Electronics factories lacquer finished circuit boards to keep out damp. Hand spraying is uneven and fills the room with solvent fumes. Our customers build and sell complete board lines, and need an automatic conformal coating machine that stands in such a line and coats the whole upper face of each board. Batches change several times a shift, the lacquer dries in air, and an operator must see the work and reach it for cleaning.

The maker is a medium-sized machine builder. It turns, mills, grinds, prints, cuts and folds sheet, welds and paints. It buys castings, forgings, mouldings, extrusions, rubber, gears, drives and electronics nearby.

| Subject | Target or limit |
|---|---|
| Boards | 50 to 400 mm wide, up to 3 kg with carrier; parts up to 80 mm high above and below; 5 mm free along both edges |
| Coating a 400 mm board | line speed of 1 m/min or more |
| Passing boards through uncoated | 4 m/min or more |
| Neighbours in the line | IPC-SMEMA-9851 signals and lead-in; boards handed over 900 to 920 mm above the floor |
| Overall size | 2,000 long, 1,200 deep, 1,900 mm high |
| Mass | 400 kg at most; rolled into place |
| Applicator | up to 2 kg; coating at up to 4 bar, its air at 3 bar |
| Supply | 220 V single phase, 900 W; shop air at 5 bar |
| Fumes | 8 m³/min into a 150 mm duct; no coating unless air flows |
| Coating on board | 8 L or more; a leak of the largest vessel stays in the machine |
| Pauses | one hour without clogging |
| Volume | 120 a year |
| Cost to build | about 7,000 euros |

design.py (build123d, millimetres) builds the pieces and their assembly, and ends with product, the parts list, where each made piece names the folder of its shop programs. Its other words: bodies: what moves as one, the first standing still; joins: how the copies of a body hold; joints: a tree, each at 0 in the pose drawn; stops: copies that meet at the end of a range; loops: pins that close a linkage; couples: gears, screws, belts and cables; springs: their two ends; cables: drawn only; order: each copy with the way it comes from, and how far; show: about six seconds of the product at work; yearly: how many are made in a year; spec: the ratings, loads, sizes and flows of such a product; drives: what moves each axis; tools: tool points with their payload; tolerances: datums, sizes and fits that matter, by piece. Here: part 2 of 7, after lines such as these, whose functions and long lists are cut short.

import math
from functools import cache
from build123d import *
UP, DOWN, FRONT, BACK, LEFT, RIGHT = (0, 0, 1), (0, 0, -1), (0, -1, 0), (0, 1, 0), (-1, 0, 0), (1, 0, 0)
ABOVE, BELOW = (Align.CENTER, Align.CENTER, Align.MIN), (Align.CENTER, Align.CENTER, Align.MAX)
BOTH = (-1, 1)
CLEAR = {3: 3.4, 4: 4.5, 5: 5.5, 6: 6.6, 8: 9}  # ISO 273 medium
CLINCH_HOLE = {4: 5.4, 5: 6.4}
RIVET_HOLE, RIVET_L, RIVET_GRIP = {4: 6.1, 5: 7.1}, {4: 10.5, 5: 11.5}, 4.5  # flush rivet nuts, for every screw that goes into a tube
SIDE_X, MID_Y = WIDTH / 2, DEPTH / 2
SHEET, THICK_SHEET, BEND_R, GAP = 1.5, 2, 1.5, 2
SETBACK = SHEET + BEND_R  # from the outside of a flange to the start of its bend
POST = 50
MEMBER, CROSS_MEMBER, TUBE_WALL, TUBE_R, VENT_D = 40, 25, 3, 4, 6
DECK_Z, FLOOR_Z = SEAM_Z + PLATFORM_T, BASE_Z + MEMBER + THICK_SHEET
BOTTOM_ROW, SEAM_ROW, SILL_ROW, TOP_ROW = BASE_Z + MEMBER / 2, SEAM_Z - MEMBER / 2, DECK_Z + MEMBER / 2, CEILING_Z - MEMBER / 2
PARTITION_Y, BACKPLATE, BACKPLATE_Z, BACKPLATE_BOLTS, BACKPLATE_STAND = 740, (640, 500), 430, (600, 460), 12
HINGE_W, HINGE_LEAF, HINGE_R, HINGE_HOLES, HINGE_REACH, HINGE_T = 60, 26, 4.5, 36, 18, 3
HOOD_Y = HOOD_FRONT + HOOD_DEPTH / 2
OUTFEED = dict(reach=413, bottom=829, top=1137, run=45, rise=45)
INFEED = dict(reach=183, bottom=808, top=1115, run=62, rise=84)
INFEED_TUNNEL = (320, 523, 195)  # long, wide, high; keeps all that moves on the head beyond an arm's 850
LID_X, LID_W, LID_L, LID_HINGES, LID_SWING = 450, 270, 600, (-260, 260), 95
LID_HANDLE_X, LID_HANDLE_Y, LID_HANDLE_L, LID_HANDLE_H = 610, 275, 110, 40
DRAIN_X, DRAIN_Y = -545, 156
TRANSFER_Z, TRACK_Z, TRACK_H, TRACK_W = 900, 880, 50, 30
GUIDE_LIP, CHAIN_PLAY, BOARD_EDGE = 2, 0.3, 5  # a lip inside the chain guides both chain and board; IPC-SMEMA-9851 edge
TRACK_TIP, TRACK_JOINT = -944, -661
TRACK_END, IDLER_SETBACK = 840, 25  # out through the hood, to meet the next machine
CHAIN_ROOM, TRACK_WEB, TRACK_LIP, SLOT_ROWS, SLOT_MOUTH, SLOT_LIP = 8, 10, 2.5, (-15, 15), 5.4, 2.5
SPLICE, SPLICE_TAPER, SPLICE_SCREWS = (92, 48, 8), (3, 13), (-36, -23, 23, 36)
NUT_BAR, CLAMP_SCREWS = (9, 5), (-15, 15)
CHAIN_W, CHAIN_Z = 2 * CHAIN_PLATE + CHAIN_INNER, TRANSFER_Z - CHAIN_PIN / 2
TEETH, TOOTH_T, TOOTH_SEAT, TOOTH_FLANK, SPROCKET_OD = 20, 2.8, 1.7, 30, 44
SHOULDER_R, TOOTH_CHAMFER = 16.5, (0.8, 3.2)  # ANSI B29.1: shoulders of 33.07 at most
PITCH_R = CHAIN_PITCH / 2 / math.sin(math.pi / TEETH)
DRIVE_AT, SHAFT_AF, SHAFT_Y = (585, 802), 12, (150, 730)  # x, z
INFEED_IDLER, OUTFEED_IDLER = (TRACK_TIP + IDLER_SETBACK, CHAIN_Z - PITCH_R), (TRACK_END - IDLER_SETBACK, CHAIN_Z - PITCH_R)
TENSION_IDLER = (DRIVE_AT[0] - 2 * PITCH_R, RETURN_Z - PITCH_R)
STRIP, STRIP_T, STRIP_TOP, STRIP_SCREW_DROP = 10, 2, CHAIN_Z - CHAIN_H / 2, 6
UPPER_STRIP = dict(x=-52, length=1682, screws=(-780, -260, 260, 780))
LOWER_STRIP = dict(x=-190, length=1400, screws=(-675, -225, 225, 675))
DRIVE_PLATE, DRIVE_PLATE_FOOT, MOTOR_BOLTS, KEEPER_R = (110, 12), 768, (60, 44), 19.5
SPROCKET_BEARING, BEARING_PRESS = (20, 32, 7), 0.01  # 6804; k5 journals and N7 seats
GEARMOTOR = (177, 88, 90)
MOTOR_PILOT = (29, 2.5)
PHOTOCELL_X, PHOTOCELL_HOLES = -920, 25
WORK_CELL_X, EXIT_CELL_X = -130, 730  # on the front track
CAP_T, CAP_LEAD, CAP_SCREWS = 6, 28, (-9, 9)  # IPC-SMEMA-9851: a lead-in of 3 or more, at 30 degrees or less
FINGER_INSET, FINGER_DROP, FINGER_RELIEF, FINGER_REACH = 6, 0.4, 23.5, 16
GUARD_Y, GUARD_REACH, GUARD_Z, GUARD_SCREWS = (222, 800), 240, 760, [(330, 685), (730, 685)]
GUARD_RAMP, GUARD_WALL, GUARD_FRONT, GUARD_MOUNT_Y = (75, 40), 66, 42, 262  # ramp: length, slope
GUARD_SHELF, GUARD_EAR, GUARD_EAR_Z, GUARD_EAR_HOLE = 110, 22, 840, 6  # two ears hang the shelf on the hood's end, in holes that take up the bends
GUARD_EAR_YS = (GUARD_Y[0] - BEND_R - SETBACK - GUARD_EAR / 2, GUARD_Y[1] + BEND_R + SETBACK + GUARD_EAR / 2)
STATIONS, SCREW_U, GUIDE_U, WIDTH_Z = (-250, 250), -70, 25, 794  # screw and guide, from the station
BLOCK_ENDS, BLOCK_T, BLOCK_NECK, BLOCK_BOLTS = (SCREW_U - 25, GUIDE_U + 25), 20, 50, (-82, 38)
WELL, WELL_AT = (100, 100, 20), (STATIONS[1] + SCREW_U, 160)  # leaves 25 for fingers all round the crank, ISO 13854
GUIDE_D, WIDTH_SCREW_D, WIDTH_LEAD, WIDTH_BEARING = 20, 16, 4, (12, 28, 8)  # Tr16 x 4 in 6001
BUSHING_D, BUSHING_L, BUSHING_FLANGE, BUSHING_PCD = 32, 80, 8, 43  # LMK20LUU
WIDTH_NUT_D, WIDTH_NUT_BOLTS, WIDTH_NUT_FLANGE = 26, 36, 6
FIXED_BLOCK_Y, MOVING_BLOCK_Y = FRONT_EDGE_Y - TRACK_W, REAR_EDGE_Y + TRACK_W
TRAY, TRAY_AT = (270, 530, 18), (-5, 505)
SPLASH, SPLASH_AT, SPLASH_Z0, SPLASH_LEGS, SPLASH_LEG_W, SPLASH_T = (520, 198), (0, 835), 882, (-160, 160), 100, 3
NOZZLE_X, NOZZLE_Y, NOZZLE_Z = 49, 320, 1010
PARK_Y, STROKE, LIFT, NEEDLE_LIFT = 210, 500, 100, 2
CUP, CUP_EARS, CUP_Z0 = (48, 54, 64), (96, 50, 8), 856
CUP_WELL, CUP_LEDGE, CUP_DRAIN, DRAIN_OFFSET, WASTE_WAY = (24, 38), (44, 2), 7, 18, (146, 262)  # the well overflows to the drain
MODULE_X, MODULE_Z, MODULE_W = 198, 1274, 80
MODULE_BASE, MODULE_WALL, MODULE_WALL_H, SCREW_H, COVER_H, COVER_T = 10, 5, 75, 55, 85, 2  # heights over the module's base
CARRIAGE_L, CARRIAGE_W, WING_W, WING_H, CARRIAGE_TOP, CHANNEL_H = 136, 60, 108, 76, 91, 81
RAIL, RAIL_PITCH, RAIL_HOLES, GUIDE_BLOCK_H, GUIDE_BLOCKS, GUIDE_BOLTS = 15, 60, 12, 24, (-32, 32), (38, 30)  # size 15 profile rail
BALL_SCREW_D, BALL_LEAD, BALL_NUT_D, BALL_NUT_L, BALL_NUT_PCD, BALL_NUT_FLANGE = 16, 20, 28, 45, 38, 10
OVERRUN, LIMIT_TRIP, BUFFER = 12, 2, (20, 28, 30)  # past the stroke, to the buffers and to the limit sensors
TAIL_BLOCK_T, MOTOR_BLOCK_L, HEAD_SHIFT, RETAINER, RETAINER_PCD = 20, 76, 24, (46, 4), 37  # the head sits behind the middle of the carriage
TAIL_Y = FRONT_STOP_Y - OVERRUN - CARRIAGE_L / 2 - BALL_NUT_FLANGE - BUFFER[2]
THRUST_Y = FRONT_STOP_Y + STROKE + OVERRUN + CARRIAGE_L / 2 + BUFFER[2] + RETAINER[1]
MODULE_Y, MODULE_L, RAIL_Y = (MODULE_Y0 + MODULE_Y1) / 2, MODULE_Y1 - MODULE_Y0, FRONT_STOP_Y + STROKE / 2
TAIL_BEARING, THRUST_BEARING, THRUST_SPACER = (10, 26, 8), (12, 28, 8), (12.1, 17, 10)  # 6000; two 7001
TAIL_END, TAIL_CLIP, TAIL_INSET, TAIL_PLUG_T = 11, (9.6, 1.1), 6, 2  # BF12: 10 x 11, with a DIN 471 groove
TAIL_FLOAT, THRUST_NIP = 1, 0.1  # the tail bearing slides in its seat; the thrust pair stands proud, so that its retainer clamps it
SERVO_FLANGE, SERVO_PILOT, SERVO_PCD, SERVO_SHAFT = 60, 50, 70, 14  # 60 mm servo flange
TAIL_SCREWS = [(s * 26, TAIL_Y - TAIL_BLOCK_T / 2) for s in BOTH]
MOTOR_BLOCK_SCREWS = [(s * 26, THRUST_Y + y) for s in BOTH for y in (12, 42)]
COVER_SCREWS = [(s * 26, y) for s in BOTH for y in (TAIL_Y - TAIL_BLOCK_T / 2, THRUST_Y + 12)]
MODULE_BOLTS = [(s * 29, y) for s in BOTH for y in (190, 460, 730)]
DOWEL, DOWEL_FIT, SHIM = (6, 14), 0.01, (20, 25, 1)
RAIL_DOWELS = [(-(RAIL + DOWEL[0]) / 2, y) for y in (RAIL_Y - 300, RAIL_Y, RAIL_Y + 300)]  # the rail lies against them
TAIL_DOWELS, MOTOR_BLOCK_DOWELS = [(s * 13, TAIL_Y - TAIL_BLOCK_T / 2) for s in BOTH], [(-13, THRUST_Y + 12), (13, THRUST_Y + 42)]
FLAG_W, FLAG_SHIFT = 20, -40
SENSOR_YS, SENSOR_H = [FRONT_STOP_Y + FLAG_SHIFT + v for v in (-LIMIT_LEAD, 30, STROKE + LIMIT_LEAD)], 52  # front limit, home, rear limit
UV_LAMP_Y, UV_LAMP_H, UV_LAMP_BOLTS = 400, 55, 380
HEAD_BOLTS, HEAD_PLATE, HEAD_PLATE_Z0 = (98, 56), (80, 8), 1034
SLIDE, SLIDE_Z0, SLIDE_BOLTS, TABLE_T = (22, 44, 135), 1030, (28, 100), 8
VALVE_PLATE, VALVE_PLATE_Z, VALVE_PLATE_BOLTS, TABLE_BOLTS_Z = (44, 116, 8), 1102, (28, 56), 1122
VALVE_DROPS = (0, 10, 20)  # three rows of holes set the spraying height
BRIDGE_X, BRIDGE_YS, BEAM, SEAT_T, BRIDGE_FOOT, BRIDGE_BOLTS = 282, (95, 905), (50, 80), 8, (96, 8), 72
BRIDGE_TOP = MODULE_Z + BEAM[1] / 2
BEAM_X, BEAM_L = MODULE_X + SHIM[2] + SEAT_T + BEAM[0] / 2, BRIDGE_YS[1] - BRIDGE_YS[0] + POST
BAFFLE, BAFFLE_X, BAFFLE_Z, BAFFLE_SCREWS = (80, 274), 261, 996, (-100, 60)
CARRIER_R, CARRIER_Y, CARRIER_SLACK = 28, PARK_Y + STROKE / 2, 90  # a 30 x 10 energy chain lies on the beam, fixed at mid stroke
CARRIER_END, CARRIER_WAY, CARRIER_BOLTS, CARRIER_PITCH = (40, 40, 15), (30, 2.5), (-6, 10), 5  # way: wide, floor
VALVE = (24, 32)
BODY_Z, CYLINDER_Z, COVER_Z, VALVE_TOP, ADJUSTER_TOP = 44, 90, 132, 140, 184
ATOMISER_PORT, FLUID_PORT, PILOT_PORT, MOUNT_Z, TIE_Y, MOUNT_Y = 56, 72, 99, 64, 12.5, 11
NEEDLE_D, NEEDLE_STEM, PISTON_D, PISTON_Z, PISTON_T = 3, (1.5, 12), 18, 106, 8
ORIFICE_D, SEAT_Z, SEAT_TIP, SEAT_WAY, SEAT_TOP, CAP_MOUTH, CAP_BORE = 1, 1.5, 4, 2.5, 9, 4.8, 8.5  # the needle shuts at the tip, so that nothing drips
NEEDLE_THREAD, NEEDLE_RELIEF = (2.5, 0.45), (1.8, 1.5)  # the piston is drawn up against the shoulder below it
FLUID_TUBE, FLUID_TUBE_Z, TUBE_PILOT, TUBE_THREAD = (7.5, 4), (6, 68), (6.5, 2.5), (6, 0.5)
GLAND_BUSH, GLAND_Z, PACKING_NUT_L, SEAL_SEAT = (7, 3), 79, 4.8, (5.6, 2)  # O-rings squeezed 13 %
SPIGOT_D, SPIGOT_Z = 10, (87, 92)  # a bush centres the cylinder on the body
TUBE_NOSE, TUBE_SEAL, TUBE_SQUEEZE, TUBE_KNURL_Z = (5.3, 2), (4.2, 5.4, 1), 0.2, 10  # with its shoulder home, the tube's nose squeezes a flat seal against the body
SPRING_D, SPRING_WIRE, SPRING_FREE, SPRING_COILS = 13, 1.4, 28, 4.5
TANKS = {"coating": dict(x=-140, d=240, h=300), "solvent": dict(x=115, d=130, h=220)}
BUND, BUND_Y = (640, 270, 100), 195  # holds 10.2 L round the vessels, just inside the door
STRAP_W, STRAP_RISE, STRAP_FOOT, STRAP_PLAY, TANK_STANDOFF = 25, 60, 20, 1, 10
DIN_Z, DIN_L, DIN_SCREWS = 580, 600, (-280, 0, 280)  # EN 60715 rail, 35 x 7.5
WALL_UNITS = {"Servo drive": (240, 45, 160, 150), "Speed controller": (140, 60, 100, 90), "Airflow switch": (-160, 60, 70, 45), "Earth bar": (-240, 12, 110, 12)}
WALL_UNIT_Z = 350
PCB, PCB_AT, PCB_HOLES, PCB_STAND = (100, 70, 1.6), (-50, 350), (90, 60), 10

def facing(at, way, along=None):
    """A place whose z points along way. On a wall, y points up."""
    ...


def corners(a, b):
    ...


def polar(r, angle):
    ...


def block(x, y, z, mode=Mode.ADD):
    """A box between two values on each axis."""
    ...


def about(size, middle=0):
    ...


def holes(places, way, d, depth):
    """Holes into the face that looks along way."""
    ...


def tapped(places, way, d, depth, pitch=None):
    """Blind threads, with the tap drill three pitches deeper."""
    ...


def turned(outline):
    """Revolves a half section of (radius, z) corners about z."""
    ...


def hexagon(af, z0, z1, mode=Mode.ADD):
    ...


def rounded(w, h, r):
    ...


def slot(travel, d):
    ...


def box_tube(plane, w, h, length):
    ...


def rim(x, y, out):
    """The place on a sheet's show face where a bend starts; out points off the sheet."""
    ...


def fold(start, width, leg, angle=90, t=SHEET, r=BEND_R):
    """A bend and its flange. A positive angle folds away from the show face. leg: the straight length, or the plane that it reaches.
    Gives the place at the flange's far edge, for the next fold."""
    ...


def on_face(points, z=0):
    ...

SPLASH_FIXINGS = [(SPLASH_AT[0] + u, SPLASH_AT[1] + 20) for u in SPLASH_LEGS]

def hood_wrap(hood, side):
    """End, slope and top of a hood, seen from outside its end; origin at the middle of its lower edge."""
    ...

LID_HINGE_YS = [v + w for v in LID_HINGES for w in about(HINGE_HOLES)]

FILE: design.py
def make_infeed_wrap():
    with BuildPart() as wrap:
        hood_wrap(INFEED, -1)
        holes([(HOOD_Y - DRAIN_Y, 0, -SIDE_X - INFEED["reach"] - DRAIN_X)], FRONT, 16.3, SHEET)
    return wrap.part


def make_tunnel_half():
    """Top and front wall of the infeed's tunnel; turned over, its floor and rear wall. Origin on the middle of the wide side"""
    length, w, h = INFEED_TUNNEL
    with BuildPart() as sheet:
        block(about(length), (SETBACK - w / 2, w / 2), (-SHEET, 0))
        fold(rim(0, SETBACK - w / 2, (0, -1)), length, h - SHEET - SETBACK)
    return sheet.part


def make_hood_lid():
    """Origin on the hinge line."""
    with BuildPart() as lid:
        block((1.5, LID_W), about(LID_L - 2 * SETBACK), (-SHEET, 0))
        for s in BOTH:
            fold(rim(LID_W / 2 + 5, s * (LID_L / 2 - SETBACK), (0, s)), LID_W - 50, 12 - SETBACK)
        holes([(HINGE_REACH, v, 0) for v in LID_HINGE_YS], UP, CLEAR[4], SHEET)
        holes([(LID_HANDLE_X - LID_X, v, 0) for v in about(LID_HANDLE_L, LID_HANDLE_Y - HOOD_Y)], UP, CLEAR[4], SHEET)
    return lid.part


def make_shaft_guard():
    """A trough under the drive shaft and its sprockets. Its ramp follows the chains up to a shelf, 90 under the board, that is screwed to the hood's end.
    Seen from above; origin on the cabinet's wall"""
    length, mount, (ramp, slope) = GUARD_Y[1] - GUARD_Y[0], GUARD_Y[1] - GUARD_MOUNT_Y - SETBACK, GUARD_RAMP
    ear_x, ear_z = OUTFEED["reach"] - SHEET, GUARD_EAR_Z - GUARD_Z
    with BuildPart() as guard:
        block((SETBACK, GUARD_REACH), about(length), (-SHEET, 0))
        end = fold(fold(rim(GUARD_REACH, 0, (1, 0)), length, ramp, -slope), length, GUARD_SHELF, slope).origin
        x0, x1 = end.X - GUARD_SHELF + SETBACK, ear_x - SETBACK
        for s in BOTH:
            side = fold(rim((x0 + x1) / 2, s * length / 2, (0, s)).offset(end.Z), x1 - x0, Plane.XY.offset(ear_z + GUARD_EAR / 2), -90)
            fold(Plane((x1, side.origin.Y, ear_z), x_dir=(0, 0, -s), z_dir=side.z_dir), GUARD_EAR, GUARD_EAR)
        holes([(ear_x, y - sum(GUARD_Y) / 2, ear_z) for y in GUARD_EAR_YS], RIGHT, CLINCH_HOLE[5], SHEET)
        fold(rim(GUARD_REACH / 2, length / 2, (0, 1)), GUARD_REACH - 4 * SETBACK, GUARD_WALL, -90)
        fold(rim(SETBACK + GUARD_FRONT / 2, -length / 2, (0, -1)), GUARD_FRONT - 2 * SETBACK, GUARD_WALL, -90)  # beside the geared motor
        fold(rim(SETBACK, (length - mount) / 2 - SETBACK, (-1, 0)), mount, GUARD_Z - GUARD_SCREWS[0][1] + 12 - SETBACK)
        holes([(0, y - sum(GUARD_Y) / 2, z - GUARD_Z) for y, z in GUARD_SCREWS], LEFT, CLEAR[5], SHEET)
        holes([(0, MID_Y - sum(GUARD_Y) / 2, SEAM_ROW - GUARD_Z)], LEFT, 14, SHEET)  # over the panel's screw
    return guard.part


# ---------------------------------------------------------------- inside sheet metal
def pan(w, length, h):
    """Seen from inside. Its corners are welded shut after folding"""
    with BuildPart() as tray:
        block(about(w - 2 * SETBACK), about(length - 2 * SETBACK), (-SHEET, 0))
        for s in BOTH:
            fold(rim(s * (w / 2 - SETBACK), 0, (s, 0)), length - 2 * SETBACK, h - SETBACK, -90)
            fold(rim(0, s * (length / 2 - SETBACK), (0, s)), w - 2 * SETBACK, h - SETBACK, -90)
    return tray.part


def make_drip_tray():
    """Lies between four screw heads and draws out through the front door."""
    return pan(*TRAY)


def make_spill_tray():
    """Stands under both tanks and the waste bottle"""
    return pan(*BUND)


def make_crank_well():
    """Welded under the platform's opening at the handwheel"""
    return pan(*WELL)


def make_splash_panel():
    """Origin on the platform, under the middle of the panel."""
    with BuildPart() as splash:
        with BuildSketch():
            with Locations((0, SPLASH_Z0 - DECK_Z + SPLASH[1] / 2)):
                RectangleRounded(*SPLASH, 3)
            with Locations(*[(u, 2 * SPLASH_T) for u in SPLASH_LEGS]):
                Rectangle(SPLASH_LEG_W, SPLASH_Z0 - DECK_Z, align=(Align.CENTER, Align.MIN))
        extrude(amount=-SPLASH_T)
        for u in SPLASH_LEGS:
            fold(rim(u, 2 * SPLASH_T, (0, -1)), SPLASH_LEG_W, 28, t=SPLASH_T, r=SPLASH_T)
        holes([(x - SPLASH_AT[0], 0, SPLASH_AT[1] - y) for x, y in SPLASH_FIXINGS], FRONT, CLEAR[5], SPLASH_T)
    return splash.part


def make_mist_baffle():
    with BuildPart() as baffle:
        with BuildSketch():
            RectangleRounded(*BAFFLE, 3)
        extrude(amount=-SHEET)
        holes([(-12, 95, 0)], UP, 20, SHEET)
        holes([(BRIDGE_X - BAFFLE_X, v, 0) for v in BAFFLE_SCREWS], UP, CLEAR[5], SHEET)
    return baffle.part


def strap(tank):
    """A low hoop that a tank lifts out of. Origin on the spill tray's rear wall, seen from the front"""
    half, leg = tank["d"] / 2 + STRAP_PLAY, tank["d"] / 2 + TANK_STANDOFF - SETBACK
    with BuildPart() as band:
        block((-half - SETBACK - STRAP_FOOT, -half - SETBACK), about(STRAP_W), (-SHEET, 0))
        side = fold(rim(-half - SETBACK, 0, (1, 0)), STRAP_W, leg, -90)
        side = fold(side, STRAP_W, leg, 180, r=half)
        fold(side, STRAP_W, STRAP_FOOT, -90)
    return band.part


def make_coating_strap():
    return strap(TANKS["coating"])


def make_solvent_strap():
    return strap(TANKS["solvent"])


WALL_UNIT_SCREWS = [(x, z) for x, w, h, d in WALL_UNITS.values() for z in about(h + 12, WALL_UNIT_Z)]
UNIT_SCREWS = [*[(x, DIN_Z) for x in DIN_SCREWS], *WALL_UNIT_SCREWS]
PCB_SCREWS = [(PCB_AT[0] + u, PCB_AT[1] + v) for u, v in corners(*PCB_HOLES)]


def make_backplate():
    """Carries the electrics; seen from the rear"""
    local = lambda points: [(-x, z - BACKPLATE_Z, 0) for x, z in points]
    with BuildPart() as plate:
        with BuildSketch():
            RectangleRounded(*BACKPLATE, 5)
        extrude(amount=-THICK_SHEET)
        holes(on_face(corners(*BACKPLATE_BOLTS)), UP, CLEAR[6], THICK_SHEET)
        holes(local(UNIT_SCREWS), UP, CLINCH_HOLE[4], THICK_SHEET)
        holes(local(PCB_SCREWS), UP, 4.2, THICK_SHEET)
    return plate.part


def make_interface_board():
    with BuildPart() as board:
        with BuildSketch():
            RectangleRounded(*PCB[:2], 2)
        extrude(amount=PCB[2])
        holes(on_face(corners(*PCB_HOLES), PCB[2]), UP, 3.2, PCB[2])
    return board.part


# ================================================================ conveyor: hand is -1 for the front track and 1 for the rear one
TRACK_CLAMPS = (*STATIONS, DRIVE_AT[0])
WEB_Y = CHAIN_ROOM + TRACK_WEB / 2
CELLS = ((1, PHOTOCELL_X), (-1, WORK_CELL_X), (-1, EXIT_CELL_X))  # hand, x


def track_section(hand):
    """Seen along x, from the chain's inner face outward. The carrying run lies between the guide lip and a shoulder, and its pins pass under both."""
    top, over_pins, slot_depth = TRACK_H / 2, TRANSFER_Z + CHAIN_PLAY - TRACK_Z, NUT_BAR[1] + 1
    band = lambda v0, v1, z0, z1: Pos(hand * (v0 + v1) / 2, (z0 + z1) / 2) * Rectangle(v1 - v0, z1 - z0, mode=Mode.PRIVATE)
    with BuildSketch(mode=Mode.PRIVATE) as section:
        add([band(CHAIN_ROOM, TRACK_W, -top, top), band(-GUIDE_LIP, CHAIN_ROOM, top - TRACK_LIP, top)])
        add([band(-GUIDE_LIP, -CHAIN_PLAY, over_pins, top), band(CHAIN_W + CHAIN_PLAY, CHAIN_ROOM, over_pins, top)])
        add(band(CHAIN_ROOM + TRACK_WEB, TRACK_W - SLOT_LIP, *about(15)), mode=Mode.SUBTRACT)
        for z in SLOT_ROWS:
            add(band(TRACK_W - SLOT_LIP - slot_depth, TRACK_W - SLOT_LIP, *about(NUT_BAR[0] + 0.4, z)), mode=Mode.SUBTRACT)
            add(band(TRACK_W - SLOT_LIP, TRACK_W, *about(SLOT_MOUTH, z)), mode=Mode.SUBTRACT)
    return section.sketch


def track(hand, x0, x1, idler):
    """The length from x0 to x1; origin at its middle, on the chain's inner face."""
    mid = (x0 + x1) / 2
    within = lambda strip: [strip["x"] + u - mid for u in strip["screws"] if x0 < strip["x"] + u < x1]
    with BuildPart() as rail:
        extrude(Plane.YZ * track_section(hand), (x1 - x0) / 2, dir=RIGHT, both=True)
        holes([(idler[0] - mid, hand * CHAIN_ROOM, idler[1] - TRACK_Z)], (0, -hand, 0), 6, TRACK_WEB)
        tapped([(x, hand * CHAIN_ROOM, STRIP_TOP - STRIP_SCREW_DROP - TRACK_Z) for x in within(UPPER_STRIP)], (0, -hand, 0), 3, 7)
        tapped([(x, hand * WEB_Y, -TRACK_H / 2) for x in within(LOWER_STRIP)], DOWN, 4, 9.5)
        end, way = (x0, LEFT) if x0 == TRACK_TIP else (x1, RIGHT)
        tapped([(end - mid, hand * WEB_Y, z) for z in CAP_SCREWS], way, 4, 10.5)
        for cell in [x for side, x in CELLS if side == hand and x0 < x < x1]:
            tapped([(x - mid, hand * WEB_Y, TRACK_H / 2) for x in about(PHOTOCELL_HOLES, cell)], UP, 3, 9.5)
    return rail.part


def make_front_track():
    return track(-1, TRACK_JOINT, TRACK_END, OUTFEED_IDLER)


def make_rear_track():
    return track(1, TRACK_JOINT, TRACK_END, OUTFEED_IDLER)


def make_front_extension():
    return track(-1, TRACK_TIP, TRACK_JOINT, INFEED_IDLER)


def make_rear_extension():
    return track(1, TRACK_TIP, TRACK_JOINT, INFEED_IDLER)


def make_track_cap():
    """Its bevel leads the board in between the guide lips. Origin between its screws, on the track's end; y runs outward, x away from the track."""
    lip, outer = -GUIDE_LIP - WEB_Y, TRACK_W - WEB_Y
    with BuildPart() as cap:
        with BuildSketch():
            Polygon((0, lip), (CAP_T, lip + CAP_T * math.tan(math.radians(CAP_LEAD))), (CAP_T, outer), (0, outer), align=None)
        extrude(amount=TRACK_H / 2, both=True)
        holes([(CAP_T, 0, z) for z in CAP_SCREWS], RIGHT, CLEAR[4], CAP_T)
    return cap.part


def make_transfer_finger():
    """Carries the board's edge from the idler to the track's end. Origin over the cap's outer face, seen from the board"""
    top, ramp = TRANSFER_Z - FINGER_DROP - TRACK_Z, (4, 2)
    half = [(-BEND_R, top - ramp[1]), (-BEND_R - ramp[0], top), (-FINGER_REACH, top)]
    with BuildPart() as finger:
        with BuildSketch():
            Polygon(*half, *[(u, -v) for u, v in reversed(half)], align=None)
            with Locations((-CAP_T - IDLER_SETBACK, 0)):
                Circle(FINGER_RELIEF, mode=Mode.SUBTRACT)  # round the chain's pins
        extrude(amount=-SHEET)
        fold(rim(-BEND_R, 0, (1, 0)), 2 * (top - ramp[1]), FINGER_INSET + WEB_Y + 7 - SETBACK)
        holes([(SHEET, v, -FINGER_INSET - WEB_Y) for v in CAP_SCREWS], RIGHT, CLEAR[4], SHEET)
    return finger.part


def make_splice_plate():
    """Seen from the front; it deepens toward the cabinet."""
    u, v, t = SPLICE[0] / 2, SPLICE[1] / 2, SPLICE[2]
    with BuildPart() as plate:
        with BuildSketch() as outline:
            Polygon((-u, -v - SPLICE_TAPER[0]), (u, -v - SPLICE_TAPER[1]), (u, v), (-u, v), align=None)
            fillet(outline.vertices(), 2)
        extrude(amount=-t)
        holes([(x, z, 0) for x in SPLICE_SCREWS for z in SLOT_ROWS], UP, CLEAR[5], t)
    return plate.part


def nut_bar(screws):
    with BuildPart() as bar:
        Box(screws[-1] - screws[0] + 18, *NUT_BAR, align=BELOW)
        holes([(u, 0, 0) for u in screws], UP, 5, NUT_BAR[1])
    return bar.part


def make_long_nut_bar():
    return nut_bar(SPLICE_SCREWS)


def make_short_nut_bar():
    return nut_bar(CLAMP_SCREWS)


def make_upper_wear_strip():
    """A stainless angle under the chain's carrying run; origin on its heel."""
    with BuildPart() as strip:
        block(about(UPPER_STRIP["length"]), (0, STRIP), (0, STRIP_T))
        block(about(UPPER_STRIP["length"]), (0, STRIP_T), (0, STRIP))
        holes([(u, STRIP_SCREW_DROP, 0) for u in UPPER_STRIP["screws"]], DOWN, CLEAR[3], STRIP_T)
    return strip.part


def make_lower_wear_strip():
    """A stainless flat under the track, on which the chain returns; origin on its row of screws."""
    with BuildPart() as strip:
        block(about(LOWER_STRIP["length"]), (-TRACK_WEB / 2, 2 * STRIP - TRACK_WEB / 2), (-STRIP_T, 0))
        holes([(u, 0, 0) for u in LOWER_STRIP["screws"]], UP, CLEAR[4], STRIP_T)
    return strip.part


FLANK_ROOT = Vector(polar(TOOTH_SEAT, 90 + TOOTH_FLANK))
FLANK_TIP = FLANK_ROOT + Vector(polar(3.5, TOOTH_FLANK))


def cut_teeth():
    """ANSI 25 tooth gaps with straight flanks"""
    with BuildSketch(mode=Mode.PRIVATE) as gap:
        Circle(TOOTH_SEAT)
        Polygon(*[(p.X, -p.Y) for p in (FLANK_ROOT, FLANK_TIP)], *[(p.X, p.Y) for p in (FLANK_TIP, FLANK_ROOT)], align=None)
    with BuildSketch(mode=Mode.PRIVATE) as gaps:
        with PolarLocations(PITCH_R, TEETH):
            add(gap.sketch)
    extrude(gaps.sketch, CHAIN_W, dir=UP, mode=Mode.SUBTRACT)


TOOTH_Z, TIP_R = about(TOOTH_T, CHAIN_W / 2), SPROCKET_OD / 2
SPROCKET_RIM = [(SHOULDER_R, 0), (SHOULDER_R, TOOTH_Z[0]), (TIP_R - TOOTH_CHAMFER[1], TOOTH_Z[0]), (TIP_R, TOOTH_Z[0] + TOOTH_CHAMFER[0]),
                (TIP_R, TOOTH_Z[1] - TOOTH_CHAMFER[0]), (TIP_R - TOOTH_CHAMFER[1], TOOTH_Z[1]), (SHOULDER_R, TOOTH_Z[1]), (SHOULDER_R, CHAIN_W)]
BORE_LEAD = 15  # 45 degree lead-ins for the hexagon
HUB_D, SET_SCREW_Z, CIRCLIP = 23.5, 18, (19, 1.3)  # DIN 471, 20
JOURNAL_END = TRACK_W + SPROCKET_BEARING[2]


def make_drive_sprocket():
    """z runs from the chain's inner face outward; the hub turns in the drive plate's bearing"""
    journal, end, lead = (SPROCKET_BEARING[0] + BEARING_PRESS) / 2, JOURNAL_END + 4, BORE_LEAD / 2
    with BuildPart() as sprocket:
        turned([(0, lead), (lead, 0), *SPROCKET_RIM, (HUB_D / 2, CHAIN_W), (HUB_D / 2, TRACK_W), (journal, TRACK_W), (journal, JOURNAL_END), (CIRCLIP[0] / 2, JOURNAL_END),
                (CIRCLIP[0] / 2, JOURNAL_END + CIRCLIP[1]), (journal, JOURNAL_END + CIRCLIP[1]), (journal, end - 0.5), (journal - 0.5, end), (lead, end), (0, end - lead)])
        cut_teeth()
        hexagon(SHAFT_AF + 0.1, 0, end, Mode.SUBTRACT)
        holes([(0, HUB_D / 2, SET_SCREW_Z)], BACK, 4, HUB_D / 2)
    return sprocket.part


def make_drive_shaft():
    """Too long for the lathe: its ends stay as sawn, and each bore that it enters has a lead-in wider than its corners"""
    with BuildPart() as shaft:
        hexagon(SHAFT_AF, 0, SHAFT_Y[1] - SHAFT_Y[0])
    return shaft.part


def bearing_seat(at, way, d, depth):
    """A bored seat with its lead-in."""
    holes([at], way, d, depth)
    with Locations(facing(at, way)):
        Cone(d / 2, d / 2 + 0.5, 0.5, align=BELOW, mode=Mode.SUBTRACT)


TENSION_REL = (TENSION_IDLER[0] - DRIVE_AT[0], TENSION_IDLER[1] - DRIVE_AT[1])
TENSION_TRAVEL, NUT_POCKET = 20, (34, 10.4, 8)  # takes up three pitches of chain


def drive_plate(hand):
    """Hangs on a track's outer face and carries the sprocket's bearing and the tension idler. Origin on the drive shaft"""
    (w, t), inner, outer = DRIVE_PLATE, (0, -hand, 0), (0, hand, 0)
    with BuildPart() as plate:
        block((GEARMOTOR[2] / 2 - w, GEARMOTOR[2] / 2), sorted((0, hand * t)), (DRIVE_PLATE_FOOT - DRIVE_AT[1], TRACK_Z + TRACK_H / 2 - DRIVE_AT[1]))
        fillet(plate.edges().filter_by(Axis.Y), 5)
        bearing_seat((0, 0, 0), inner, SPROCKET_BEARING[1] - BEARING_PRESS, SPROCKET_BEARING[2])
        holes([(0, 0, 0)], inner, MOTOR_PILOT[0], t)
        holes([(s * KEEPER_R, 0, 0) for s in BOTH], inner, 4, t)
        holes([(u, 0, TRACK_Z + v - DRIVE_AT[1]) for u in CLAMP_SCREWS for v in SLOT_ROWS], inner, CLEAR[5], t)
        if hand < 0:
            holes([(u, 0, v) for u, v in corners(*MOTOR_BOLTS)], inner, CLEAR[6], t)
        on_slot = facing((TENSION_REL[0], hand * t, TENSION_REL[1]), outer)
        extrude(on_slot * slot(TENSION_TRAVEL, CLEAR[6]), t, dir=inner, mode=Mode.SUBTRACT)
        extrude(on_slot * rounded(*NUT_POCKET[:2], 3.5), NUT_POCKET[2], dir=inner, mode=Mode.SUBTRACT)
    return plate.part


def make_front_drive_plate():
    return drive_plate(-1)


def make_rear_drive_plate():
    return drive_plate(1)


def make_tension_post():
    length, r, bore = TRACK_W - CHAIN_ROOM, 7, CLEAR[6] / 2
    with BuildPart() as post:
        turned([(bore, 0), (r, 0), (r, length - 0.5), (r - 0.5, length), (bore, length)])
    return post.part


# ---------------------------------------------------------------- width adjustment: origins under the middle of the neck
def block_outline(z0, neck):
    (left, right), top = BLOCK_ENDS, 26
    with BuildSketch(Plane.XZ, mode=Mode.PRIVATE) as outline:
        with Locations((left, z0)):
            Rectangle(right - left, top - z0, align=(Align.MIN, Align.MIN))
        if neck:
            Rectangle(BLOCK_NECK, TRACK_Z + TRACK_H / 2 - WIDTH_Z, align=(Align.CENTER, Align.MIN))
            fillet([v for v in outline.vertices() if abs(v.X) < BLOCK_NECK / 2 + 1 and v.Y < top + 1], 12)
        fillet([v for v in outline.vertices() if not left + 1 < v.X < right - 1 and v.Y > 0 or v.Y > 100], 3)
    return outline.sketch


def track_bolts(y, way):
    places = [(u, y, TRACK_Z + v - WIDTH_Z) for u in CLAMP_SCREWS for v in SLOT_ROWS]
    holes(places, way, CLEAR[5], BLOCK_T)
    holes(places, way, 10, 8)


def standing_block(hand):
    """Stands on the platform with one end of a guide and one bearing of a screw."""
    foot, inner = DECK_Z - WIDTH_Z, (0, -hand, 0)
    with BuildPart() as stand:
        extrude(block_outline(foot, neck=hand < 0), BLOCK_T, dir=(0, hand, 0))
        bearing_seat((GUIDE_U, 0, 0), inner, GUIDE_D, BLOCK_T)
        bearing_seat((SCREW_U, 0, 0), inner, WIDTH_BEARING[1] - BEARING_PRESS, WIDTH_BEARING[2])
        holes([(SCREW_U, 0, 0)], inner, WIDTH_BEARING[1] - 6, BLOCK_T)
        holes([(BLOCK_ENDS[1], hand * BLOCK_T / 2, 0)], RIGHT, 5, BLOCK_ENDS[1] - GUIDE_U)
        tapped([(u, hand * BLOCK_T / 2, foot) for u in BLOCK_BOLTS], DOWN, 8, 19)
        if hand < 0:
            track_bolts(-BLOCK_T, FRONT)
    return stand.part


def make_fixed_block():
    return standing_block(-1)


def make_end_block():
    return standing_block(1)


WIDTH_NUT_HOLES = [polar(WIDTH_NUT_BOLTS / 2, 45 + 90 * k) for k in range(4)]
BUSHING_HOLES = [polar(BUSHING_PCD / 2, 45 + 90 * k) for k in range(4)]


def make_moving_block():
    with BuildPart() as slider:
        extrude(block_outline(-26, neck=True), BLOCK_T, dir=BACK)
        bearing_seat((GUIDE_U, 0, 0), FRONT, BUSHING_D, BLOCK_T)
        bearing_seat((SCREW_U, 0, 0), FRONT, WIDTH_NUT_D + 0.2, BLOCK_T)
        holes([(GUIDE_U + u, 0, v) for u, v in BUSHING_HOLES], FRONT, 5, BLOCK_T)
        holes([(SCREW_U + u, 0, v) for u, v in WIDTH_NUT_HOLES], FRONT, 4, BLOCK_T)
        track_bolts(BLOCK_T, BACK)
    return slider.part


def make_solvent_cup():
    """The idle nozzle dips into its well, which each flush fills to the ledge. Origin on the track's outer face, under the cup's middle."""
    (w, reach, h), (span, ear_h, ear_t) = CUP, CUP_EARS
    with BuildPart() as cup:
        with BuildSketch() as plan:
            Rectangle(w, reach, align=(Align.CENTER, Align.MAX))
            Rectangle(span, ear_t, align=(Align.CENTER, Align.MAX))
            fillet([v for v in plan.vertices() if abs(v.X) < w], 7.5)
        extrude(amount=h)
        for s in BOTH:
            block(sorted((s * (w / 2 + 7.5), s * span / 2)), (-ear_t, 0), (ear_h, h), Mode.SUBTRACT)
        for size in (CUP_LEDGE, CUP_WELL):
            holes([(0, PARK_Y - FIXED_BLOCK_Y, h)], UP, *size)
        holes([(0, PARK_Y + DRAIN_OFFSET - FIXED_BLOCK_Y, h)], UP, CUP_DRAIN, h)
        tapped([(0, PARK_Y + DRAIN_OFFSET - FIXED_BLOCK_Y, 0)], DOWN, 10, 9, 1)
        holes([(s * SPLICE_SCREWS[-1], -ear_t, TRACK_Z + v - CUP_Z0) for s in BOTH for v in SLOT_ROWS], FRONT, CLEAR[5], ear_t)
    return cup.part


# ================================================================ bridge
BRIDGE_POST_L = BRIDGE_TOP - DECK_Z - BRIDGE_FOOT[1]
BRIDGE_POST_Z = BRIDGE_TOP - BRIDGE_POST_L / 2


def make_rear_bridge_post():
    with BuildPart() as post:
        box_tube(Plane.XY, POST, POST, BRIDGE_POST_L)
    return post.part


def make_front_bridge_post():
    with BuildPart() as post:
        add(make_rear_bridge_post())
        holes([(0, POST / 2, BAFFLE_Z + v - BRIDGE_POST_Z) for v in BAFFLE_SCREWS], BACK, RIVET_HOLE[5], TUBE_WALL)
    return post.part


def make_bridge_beam():
    with BuildPart() as beam:
        box_tube(Plane.XZ, *BEAM, BEAM_L)
        holes([(0, CARRIER_Y + v - MID_Y, BEAM[1] / 2) for v in CARRIER_BOLTS], UP, RIVET_HOLE[5], TUBE_WALL)
    return beam.part


def make_bridge_foot():
    w, t = BRIDGE_FOOT
    with BuildPart() as foot:
        with BuildSketch():
            RectangleRounded(w, w, 5)
        extrude(amount=-t)
        holes(on_face(corners(BRIDGE_BOLTS, BRIDGE_BOLTS)), UP, CLEAR[8], t)
    return foot.part


# ================================================================ linear module: x across it, y along it, z from its base toward the head
MODULE = facing((MODULE_X, 0, MODULE_Z), LEFT, UP)
INNER_W = MODULE_W - 2 * MODULE_WALL - 3
RAIL_SCREWS = [(0, RAIL_Y + RAIL_PITCH * (k - (RAIL_HOLES - 1) / 2)) for k in range(RAIL_HOLES)]
CARRIAGE_FOOT = MODULE_BASE + GUIDE_BLOCK_H
CARRIAGE_SCREWS = [(u, y + v) for y in GUIDE_BLOCKS for u, v in corners(*GUIDE_BOLTS)]
BALL_NUT_HOLES = [polar(BALL_NUT_PCD / 2, a) for a in (-45, 0, 45, 135, 180, 225)]  # DIN 69051-5, form B
RETAINER_HOLES = [polar(RETAINER_PCD / 2, 45 + 90 * k) for k in range(4)]
SERVO_HOLES = [polar(SERVO_PCD / 2, 45 + 90 * k) for k in range(4)]
FLAG_H, FLAG_HOLES, SENSOR_SCREW_H = (WING_H + CARRIAGE_TOP) / 2, 10, SENSOR_H - 16


def along_module(points, z, origin=MODULE_Y):
    return [(x, y - origin, z) for x, y in points]


def make_module_seat():
    """Too long for the mill: it stays as rolled, and the module is shimmed straight on it"""
    with BuildPart() as seat:
        with BuildSketch():
            RectangleRounded(MODULE_W - 4, MODULE_L + 12, 3)
        extrude(amount=-SEAT_T)
        holes(along_module(MODULE_BOLTS, 0), UP, 6, SEAT_T)
        holes(along_module(TAIL_SCREWS + MOTOR_BLOCK_SCREWS, 0), UP, 11, SEAT_T)  # for the heads of the end blocks' screws
    return seat.part


def module_section():
    with BuildSketch(mode=Mode.PRIVATE) as section:
        Rectangle(MODULE_W, MODULE_WALL_H, align=(Align.CENTER, Align.MIN))
        with Locations((0, MODULE_BASE)):
            RectangleRounded(MODULE_W - 2 * MODULE_WALL, MODULE_WALL_H, 1, align=(Align.CENTER, Align.MIN), mode=Mode.SUBTRACT)
    return section.sketch


def make_module_body():
    with BuildPart() as body:
        extrude(Plane.XZ * module_section(), MODULE_L / 2, dir=BACK, both=True)
        holes(along_module(RAIL_SCREWS, MODULE_BASE), UP, 4, MODULE_BASE)
        holes(along_module(MODULE_BOLTS, MODULE_BASE), UP, CLEAR[6], MODULE_BASE)
        holes(along_module(TAIL_SCREWS + MOTOR_BLOCK_SCREWS, 0), DOWN, CLEAR[5], MODULE_BASE)
        holes(along_module(RAIL_DOWELS + TAIL_DOWELS + MOTOR_BLOCK_DOWELS, 0), DOWN, DOWEL[0] - DOWEL_FIT, MODULE_BASE)
        holes([(MODULE_W / 2, y - MODULE_Y, SENSOR_SCREW_H) for y in SENSOR_YS], RIGHT, 3, MODULE_WALL)
        holes([(-MODULE_W / 2, y - MODULE_Y, UV_LAMP_H) for y in about(UV_LAMP_BOLTS, UV_LAMP_Y)], LEFT, 5, MODULE_WALL)
    return body.part


def cover_section():
    """A lid whose skirts come down to the carriage's wings."""
    with BuildSketch(mode=Mode.PRIVATE) as section:
        with Locations((0, CHANNEL_H + 1)):
            Rectangle(MODULE_W + 2, COVER_H + COVER_T - CHANNEL_H - 1, align=(Align.CENTER, Align.MIN))
            Rectangle(MODULE_W + 2 - 2 * COVER_T - 2, COVER_H - CHANNEL_H - 1, align=(Align.CENTER, Align.MIN), mode=Mode.SUBTRACT)
    return section.sketch


def make_module_cover():
    with BuildPart() as cover:
        extrude(Plane.XZ * cover_section(), MODULE_L / 2, dir=BACK, both=True)
        holes(along_module(COVER_SCREWS, COVER_H + COVER_T), UP, CLEAR[4], COVER_T)
    return cover.part

def make_tail_block():
    """Carries the screw's floating bearing, which goes in last from outside; origin on its inner face."""
    outside = (0, -TAIL_BLOCK_T, SCREW_H)
    with BuildPart() as tail:
        block(about(INNER_W), (-TAIL_BLOCK_T, 0), (MODULE_BASE, COVER_H))
        bearing_seat(outside, FRONT, TAIL_BEARING[1], TAIL_BLOCK_T - TAIL_INSET + TAIL_FLOAT)
        holes([outside], FRONT, BUFFER[0], TAIL_BLOCK_T)
        tapped(along_module(TAIL_SCREWS, MODULE_BASE, TAIL_Y), DOWN, 5, 13)
        holes(along_module(TAIL_DOWELS, MODULE_BASE, TAIL_Y), DOWN, DOWEL[0] + DOWEL_FIT, 8)
        tapped(along_module(COVER_SCREWS[::2], COVER_H, TAIL_Y), UP, 4, 9.5)
    return tail.part


CHAMBER, COUPLING_Y, COUPLING_HUB, PINCH_R = (36, 57), (30, 65), 11, 11
PINCH_YS = (COUPLING_Y[0] + COUPLING_HUB / 2, COUPLING_Y[1] - COUPLING_HUB / 2)


def make_motor_block():
    """Holds the thrust bearings, encloses the coupling and centres the servo; origin on its inner face."""
    front, rear = (0, 0, SCREW_H), (0, MOTOR_BLOCK_L, SCREW_H)
    with BuildPart() as housing:
        block(about(INNER_W), (0, MOTOR_BLOCK_L), (MODULE_BASE, COVER_H))
        bearing_seat(front, FRONT, THRUST_BEARING[1], 2 * THRUST_BEARING[2] - THRUST_NIP)
        holes([front], FRONT, THRUST_BEARING[1] - 4, MOTOR_BLOCK_L)
        holes([rear], BACK, *CHAMBER)
        bearing_seat(rear, BACK, SERVO_PILOT, 3.5)
        holes([(-PINCH_R, y, COVER_H) for y in PINCH_YS], UP, 8, COVER_H - SCREW_H - 6)  # to reach the coupling's screws
        tapped([(u, 0, SCREW_H + v) for u, v in RETAINER_HOLES], FRONT, 4, 9.5)
        tapped([(u, MOTOR_BLOCK_L, SCREW_H + v) for u, v in SERVO_HOLES], BACK, 5, 13.5)
        tapped(along_module(MOTOR_BLOCK_SCREWS, MODULE_BASE, THRUST_Y), DOWN, 5, 13)
        holes(along_module(MOTOR_BLOCK_DOWELS, MODULE_BASE, THRUST_Y), DOWN, DOWEL[0] + DOWEL_FIT, 8)
        tapped(along_module(COVER_SCREWS[1::2], COVER_H, THRUST_Y), UP, 4, 9.5)
    return housing.part


def make_bearing_retainer():
    with BuildPart() as ring:
        with BuildSketch():
            Circle(RETAINER[0] / 2 + 0.5)
            Circle(BUFFER[0] / 2, mode=Mode.SUBTRACT)
        extrude(amount=RETAINER[1])
        holes(on_face(RETAINER_HOLES, RETAINER[1]), UP, CLEAR[4], RETAINER[1])
    return ring.part


def make_carriage():
    """Its wings pass out under the cover and rise beside it."""
    with BuildPart() as carriage:
        block(about(CARRIAGE_W), about(CARRIAGE_L), (CARRIAGE_FOOT, WING_H))
        block(about(WING_W), about(CARRIAGE_L), (WING_H, CARRIAGE_TOP))
        block(about(2 * HEAD_BOLTS[0] - WING_W), about(CARRIAGE_L), (CHANNEL_H, CARRIAGE_TOP), Mode.SUBTRACT)
        bearing_seat((0, -CARRIAGE_L / 2, SCREW_H), FRONT, BALL_NUT_D, BALL_NUT_L + 2)
        holes([(0, -CARRIAGE_L / 2, SCREW_H)], FRONT, BALL_SCREW_D + 4, CARRIAGE_L)
        tapped([(u, -CARRIAGE_L / 2, SCREW_H + v) for u, v in BALL_NUT_HOLES], FRONT, 5, 11.5)
        holes(on_face(CARRIAGE_SCREWS, CHANNEL_H), UP, CLEAR[5], CHANNEL_H - CARRIAGE_FOOT)
        holes(on_face(CARRIAGE_SCREWS, CHANNEL_H), UP, 10, 6)
        holes([(u, HEAD_SHIFT + v, CARRIAGE_TOP) for u, v in corners(*HEAD_BOLTS)], UP, 5, CARRIAGE_TOP - WING_H)
        holes([(WING_W / 2, y, FLAG_H) for y in about(FLAG_HOLES, FLAG_SHIFT)], RIGHT, 3, WING_W - HEAD_BOLTS[0])
    return carriage.part


def make_flag():
    """Origin between its screws."""
    with BuildPart() as flag:
        with BuildSketch():
            with Locations((0, 6)):
                RectangleRounded(FLAG_W, FLAG_H - SENSOR_H + 13, 2, align=(Align.CENTER, Align.MAX))
        extrude(amount=THICK_SHEET)
        holes([(u, 0, THICK_SHEET) for u in about(FLAG_HOLES)], UP, CLEAR[3], THICK_SHEET)
    return flag.part


# ---------------------------------------------------------------- head: plates are seen from the left
HEAD_X = MODULE_X - CARRIAGE_TOP - HEAD_PLATE[1]
SLIDE_Z = SLIDE_Z0 + SLIDE[2] / 2
TABLE_X = HEAD_X - SLIDE[0] - TABLE_T
VALVE_PLATE_X = TABLE_X - VALVE_PLATE[2]


def make_head_plate():
    """Origin between the carriage's screws."""
    (w, t), top, foot = HEAD_PLATE, HEAD_BOLTS[0] / 2 + 9, HEAD_PLATE_Z0 - MODULE_Z
    half = [(SLIDE[1] / 2, foot), (SLIDE[1] / 2, -top - 40), (w / 2, -top), (w / 2, top)]
    with BuildPart() as plate:
        with BuildSketch() as outline:
            Polygon(*half, *[(-u, v) for u, v in reversed(half)], align=None)
            fillet(outline.vertices(), 4)
        extrude(amount=-t)
        holes(on_face(corners(*HEAD_BOLTS[::-1])), UP, CLEAR[5], t)
        holes([(u, SLIDE_Z + v - MODULE_Z, 0) for u, v in corners(*SLIDE_BOLTS)], UP, CLEAR[4], t)
    return plate.part


ANCHOR_Z = BRIDGE_TOP + 2 * CARRIER_R


def make_carrier_anchor():
    """Reaches over the module to the energy chain's moving end; origin between its screws"""
    t, rise, reach = THICK_SHEET, ANCHOR_Z - MODULE_Z - HEAD_BOLTS[0] / 2, BEAM_X - HEAD_X + THICK_SHEET
    with BuildPart() as anchor:
        block(about(HEAD_BOLTS[1] + 18), (-9, rise - 4 * t), (-t, 0))
        block(about(CARRIER_END[1]), (-9, rise - 2 * t), (-t, 0))
        fold(rim(0, rise - 2 * t, (0, 1)), CARRIER_END[1], reach + CARRIER_END[0] / 2 - 2 * t, t=t, r=t)
        holes([(u, 0, 0) for u in about(HEAD_BOLTS[1])], UP, CLEAR[5], t)
        holes([(-v, rise, -reach) for v in CARRIER_BOLTS], BACK, CLINCH_HOLE[5], t)
    return anchor.part


TABLE_BOLTS = [(u, TABLE_BOLTS_Z + v - VALVE_PLATE_Z) for u, v in corners(*VALVE_PLATE_BOLTS)]


def make_valve_plate():
    w, h, t = VALVE_PLATE
    with BuildPart() as plate:
        with BuildSketch():
            RectangleRounded(w, h, 3)
        extrude(amount=-t)
        holes(on_face(TABLE_BOLTS), UP, CLEAR[4], t)
        holes(on_face(TABLE_BOLTS), UP, 8, 4.5)
        holes([(s * MOUNT_Y, NOZZLE_Z + MOUNT_Z - drop - VALVE_PLATE_Z, 0) for s in BOTH for drop in VALVE_DROPS], UP, 4, t)
    return plate.part


# ---------------------------------------------------------------- spray valve: z on the needle's axis, each piece's origin at its lower end
GALLERY_Z, CAP_THREAD_L, CHAMBER_Z, CYLINDER_FLOOR, CAP_TIP = 59, 7, 75, 104, 0.5
TIES, TUBE_THREAD_Z = [(0, s * TIE_Y) for s in BOTH], FLUID_TUBE_Z[1] - TUBE_NOSE[1]
PILOT_Z = GALLERY_Z + TUBE_PILOT[1]
DRILL_POINT = 1 / math.tan(math.radians(59))


def valve_block(z0, z1):
    with BuildSketch(mode=Mode.PRIVATE) as outline:
        RectangleRounded(*VALVE, 2)
    extrude(outline.sketch, z1 - z0)


def port(z, depth):
    """M5 for a push-in fitting, on the left face."""
    holes([(-VALVE[0] / 2, 0, z)], LEFT, 5, 5.5)
    holes([(-VALVE[0] / 2, 0, z)], LEFT, 4.2, depth)


def make_fluid_body():
    h, foot = CYLINDER_Z - BODY_Z, [(0, 0, 0)]
    with BuildPart() as body:
        valve_block(BODY_Z, CYLINDER_Z)
        for d, z in ((12, BODY_Z + CAP_THREAD_L + 2), (11, GALLERY_Z), (TUBE_PILOT[0], PILOT_Z + 1), (TUBE_THREAD[0], TUBE_THREAD_Z + 1),
                     (TUBE_THREAD[0] - TUBE_THREAD[1], FLUID_TUBE_Z[1] + TUBE_SEAL[2] - TUBE_SQUEEZE), (TUBE_SEAL[0], CHAMBER_Z), (NEEDLE_D + 0.2, GLAND_Z)):
            holes(foot, DOWN, d, z - BODY_Z)
        for d, z in ((SEAL_SEAT[0], GLAND_Z - SEAL_SEAT[1]), (GLAND_BUSH[0], GLAND_Z), (8, GLAND_Z + GLAND_BUSH[1] - 1), (SPIGOT_D, SPIGOT_Z[0])):
            holes([(0, 0, h)], UP, d, CYLINDER_Z - z)
        tapped(on_face(TIES, h), UP, 4, 11.5)
        port(ATOMISER_PORT - BODY_Z, 8.5)
        port(FLUID_PORT - BODY_Z, 8.5)
        holes([(-VALVE[0] / 2, 0, FLUID_PORT - BODY_Z)], LEFT, 3.2, 11)
        holes([(-VALVE[0] / 2, s * MOUNT_Y, MOUNT_Z - BODY_Z) for s in BOTH], LEFT, CLEAR[4], VALVE[0])
    return body.part


def make_valve_cylinder():
    h = COVER_Z - CYLINDER_Z
    with BuildPart() as cylinder:
        valve_block(CYLINDER_Z, COVER_Z)
        bearing_seat((0, 0, h), UP, PISTON_D, COVER_Z - CYLINDER_FLOOR)
        holes([(0, 0, h)], UP, 8, COVER_Z - PILOT_PORT + 3)
        holes([(0, 0, h)], UP, NEEDLE_D + 0.2, h)
        holes([(0, 0, 0)], DOWN, SPIGOT_D, SPIGOT_Z[1] - CYLINDER_Z)
        holes([(0, 0, 0)], DOWN, SEAL_SEAT[0], SPIGOT_Z[1] + SEAL_SEAT[1] - CYLINDER_Z)
        holes(on_face(TIES, h), UP, CLEAR[4], h)
        port(PILOT_PORT - CYLINDER_Z, 9.5)
    return cylinder.part


def make_valve_cover():
    h = VALVE_TOP - COVER_Z
    with BuildPart() as cover:
        valve_block(COVER_Z, VALVE_TOP)
        holes([(0, 0, h)], UP, 6, h)
        holes([(7.8, 0, h)], UP, 1.5, h)  # vents the spring's room
        holes(on_face(TIES, h), UP, CLEAR[4], h)
    return cover.part


def make_air_cap():
    """Screwed home by its knurled collar; atomising air leaves between its mouth and the seat's tip."""
    shoulder = BODY_Z - CAP_TIP
    top, mouth, bore = shoulder + CAP_THREAD_L, CAP_MOUTH / 2, CAP_BORE / 2
    with BuildPart() as cap:
        turned([(mouth, 0), (3.2, 0), (5.5, 4.5), (5.5, shoulder - 6), (7.5, shoulder - 6), (7.5, shoulder), (5.3, shoulder), (5.3, shoulder + 2), (6, shoulder + 2),
                (6, top - 0.7), (5.3, top), (bore, top), (bore, 4.5), (mouth, 4.5 - (bore - mouth) * DRILL_POINT)])
    return cap.part


SEAT_BORE, SEAT_SPIGOT, SEAT_DEPTH = 4.5, 4.45, 4  # a gap for the braze


def make_fluid_tube():
    """Centred by its pilot and tightened against its shoulder. With its brazed seat it unscrews by a knurled band, once the air cap is off."""
    (od, bore), (nose, nose_l), pilot, thread = FLUID_TUBE, TUBE_NOSE, TUBE_PILOT[0] / 2 - 0.01, TUBE_THREAD[0] / 2
    shoulder, pilot_end, length = (z - FLUID_TUBE_Z[0] for z in (GALLERY_Z, PILOT_Z, FLUID_TUBE_Z[1]))
    with BuildPart() as tube:
        turned([(SEAT_BORE / 2, 0), (od / 2, 0), (od / 2, shoulder), (pilot, shoulder), (pilot, pilot_end - 0.3), (thread, pilot_end), (thread, length - nose_l),
                (nose / 2, length - nose_l + 0.35), (nose / 2, length), (bore / 2, length), (bore / 2, SEAT_DEPTH), (SEAT_BORE / 2, SEAT_DEPTH)])
    return tube.part


def make_seat():
    spigot, shoulder = SEAT_SPIGOT / 2, FLUID_TUBE_Z[0]
    orifice, way, tip, r = ORIFICE_D / 2, SEAT_WAY / 2, SEAT_TIP / 2, FLUID_TUBE[0] / 2
    with BuildPart() as seat:
        turned([(orifice, 0), (tip, 0), (tip, 4.3), (r, shoulder - 0.3), (r, shoulder), (spigot, shoulder), (spigot, SEAT_TOP - 0.5), (spigot - 0.3, SEAT_TOP),
                (way, SEAT_TOP), (way, SEAT_Z + (way - orifice) * DRILL_POINT), (orifice, SEAT_Z)])
    return seat.part


NEEDLE_POINT_R, NEEDLE_TAPER = 0.3, math.tan(math.radians(15))
NEEDLE_Z = SEAT_Z - (ORIFICE_D / 2 - NEEDLE_POINT_R) / NEEDLE_TAPER
NEEDLE_L = PISTON_Z + PISTON_T - NEEDLE_Z
NEEDLE_POINT = [(NEEDLE_POINT_R, 0), (NEEDLE_STEM[0] / 2, (NEEDLE_STEM[0] / 2 - NEEDLE_POINT_R) / NEEDLE_TAPER), (NEEDLE_STEM[0] / 2, NEEDLE_STEM[1]),
                (NEEDLE_D / 2, NEEDLE_STEM[1] + (NEEDLE_D - NEEDLE_STEM[0]) / 2 / NEEDLE_TAPER)]


def make_needle():
    r, end, relief, shoulder = NEEDLE_D / 2, NEEDLE_THREAD[0] / 2, NEEDLE_RELIEF[0] / 2, NEEDLE_L - PISTON_T
    with BuildPart() as needle:
        turned([(0, 0), *NEEDLE_POINT, (r, shoulder), (relief, shoulder), (relief, shoulder + NEEDLE_RELIEF[1]),
                (end, shoulder + NEEDLE_RELIEF[1]), (end, NEEDLE_L - 0.3), (end - 0.3, NEEDLE_L), (0, NEEDLE_L)])
    return needle.part


PISTON_GROOVE = (15.4, 2)


def make_piston():
    r, (g0, g1) = PISTON_D / 2 - 0.04, about(PISTON_GROOVE[1], PISTON_T / 2)
    with BuildPart() as piston:
        turned([(NEEDLE_THREAD[0] / 2, 0), (r, 0), (r, g0), (PISTON_GROOVE[0] / 2, g0), (PISTON_GROOVE[0] / 2, g1), (r, g1), (r, PISTON_T - 0.5), (r - 0.5, PISTON_T), (NEEDLE_THREAD[0] / 2, PISTON_T)])
    return piston.part


def make_needle_bush():
    """Guides the needle and keeps the fluid seal in its seat."""
    with BuildPart() as bush:
        Cylinder(GLAND_BUSH[0] / 2 - 0.05, GLAND_BUSH[1], align=ABOVE)
        holes([(0, 0, 0)], DOWN, NEEDLE_D + 0.1, GLAND_BUSH[1])
    return bush.part


def make_packing_nut():
    with BuildPart() as nut:
        turned([(0, 0), (4, 0), (4, PACKING_NUT_L - 0.7), (3.3, PACKING_NUT_L), (0, PACKING_NUT_L)])
        hexagon(4, 0, PACKING_NUT_L, Mode.SUBTRACT)
    return nut.part


def make_centring_bush():
    """Lines the cylinder up with the body, and backs the air seal."""
    r, bore, h = SPIGOT_D / 2 - 0.01, NEEDLE_D / 2 + 0.05, SPIGOT_Z[1] - SPIGOT_Z[0] - 0.1
    with BuildPart() as bush:
        turned([(bore, 0), (r - 0.3, 0), (r, 0.3), (r, h - 0.3), (r - 0.3, h), (bore, h)])
    return bush.part


def make_valve_spring():
    with BuildPart() as spring:
        Cylinder(SPRING_D / 2, COVER_Z - PISTON_Z - PISTON_T, align=ABOVE)
        holes([(0, 0, 0)], DOWN, SPRING_D - 2 * SPRING_WIRE, COVER_Z)
    return spring.part


# ================================================================ bought parts
HEADS = {"ISO4762": {3: (5.5, 3, 2.5), 4: (7, 4, 3), 5: (8.5, 5, 4), 6: (10, 6, 5), 8: (13, 8, 6)},  # across, high, key
         "ISO7380": {3: (5.7, 1.65, 2), 4: (7.6, 2.2, 2.5), 5: (9.5, 2.75, 3), 6: (10.5, 3.3, 4)},
         "ISO4026": {4: (4, 0, 2), 5: (5, 0, 2.5), 6: (6, 0, 3)}}
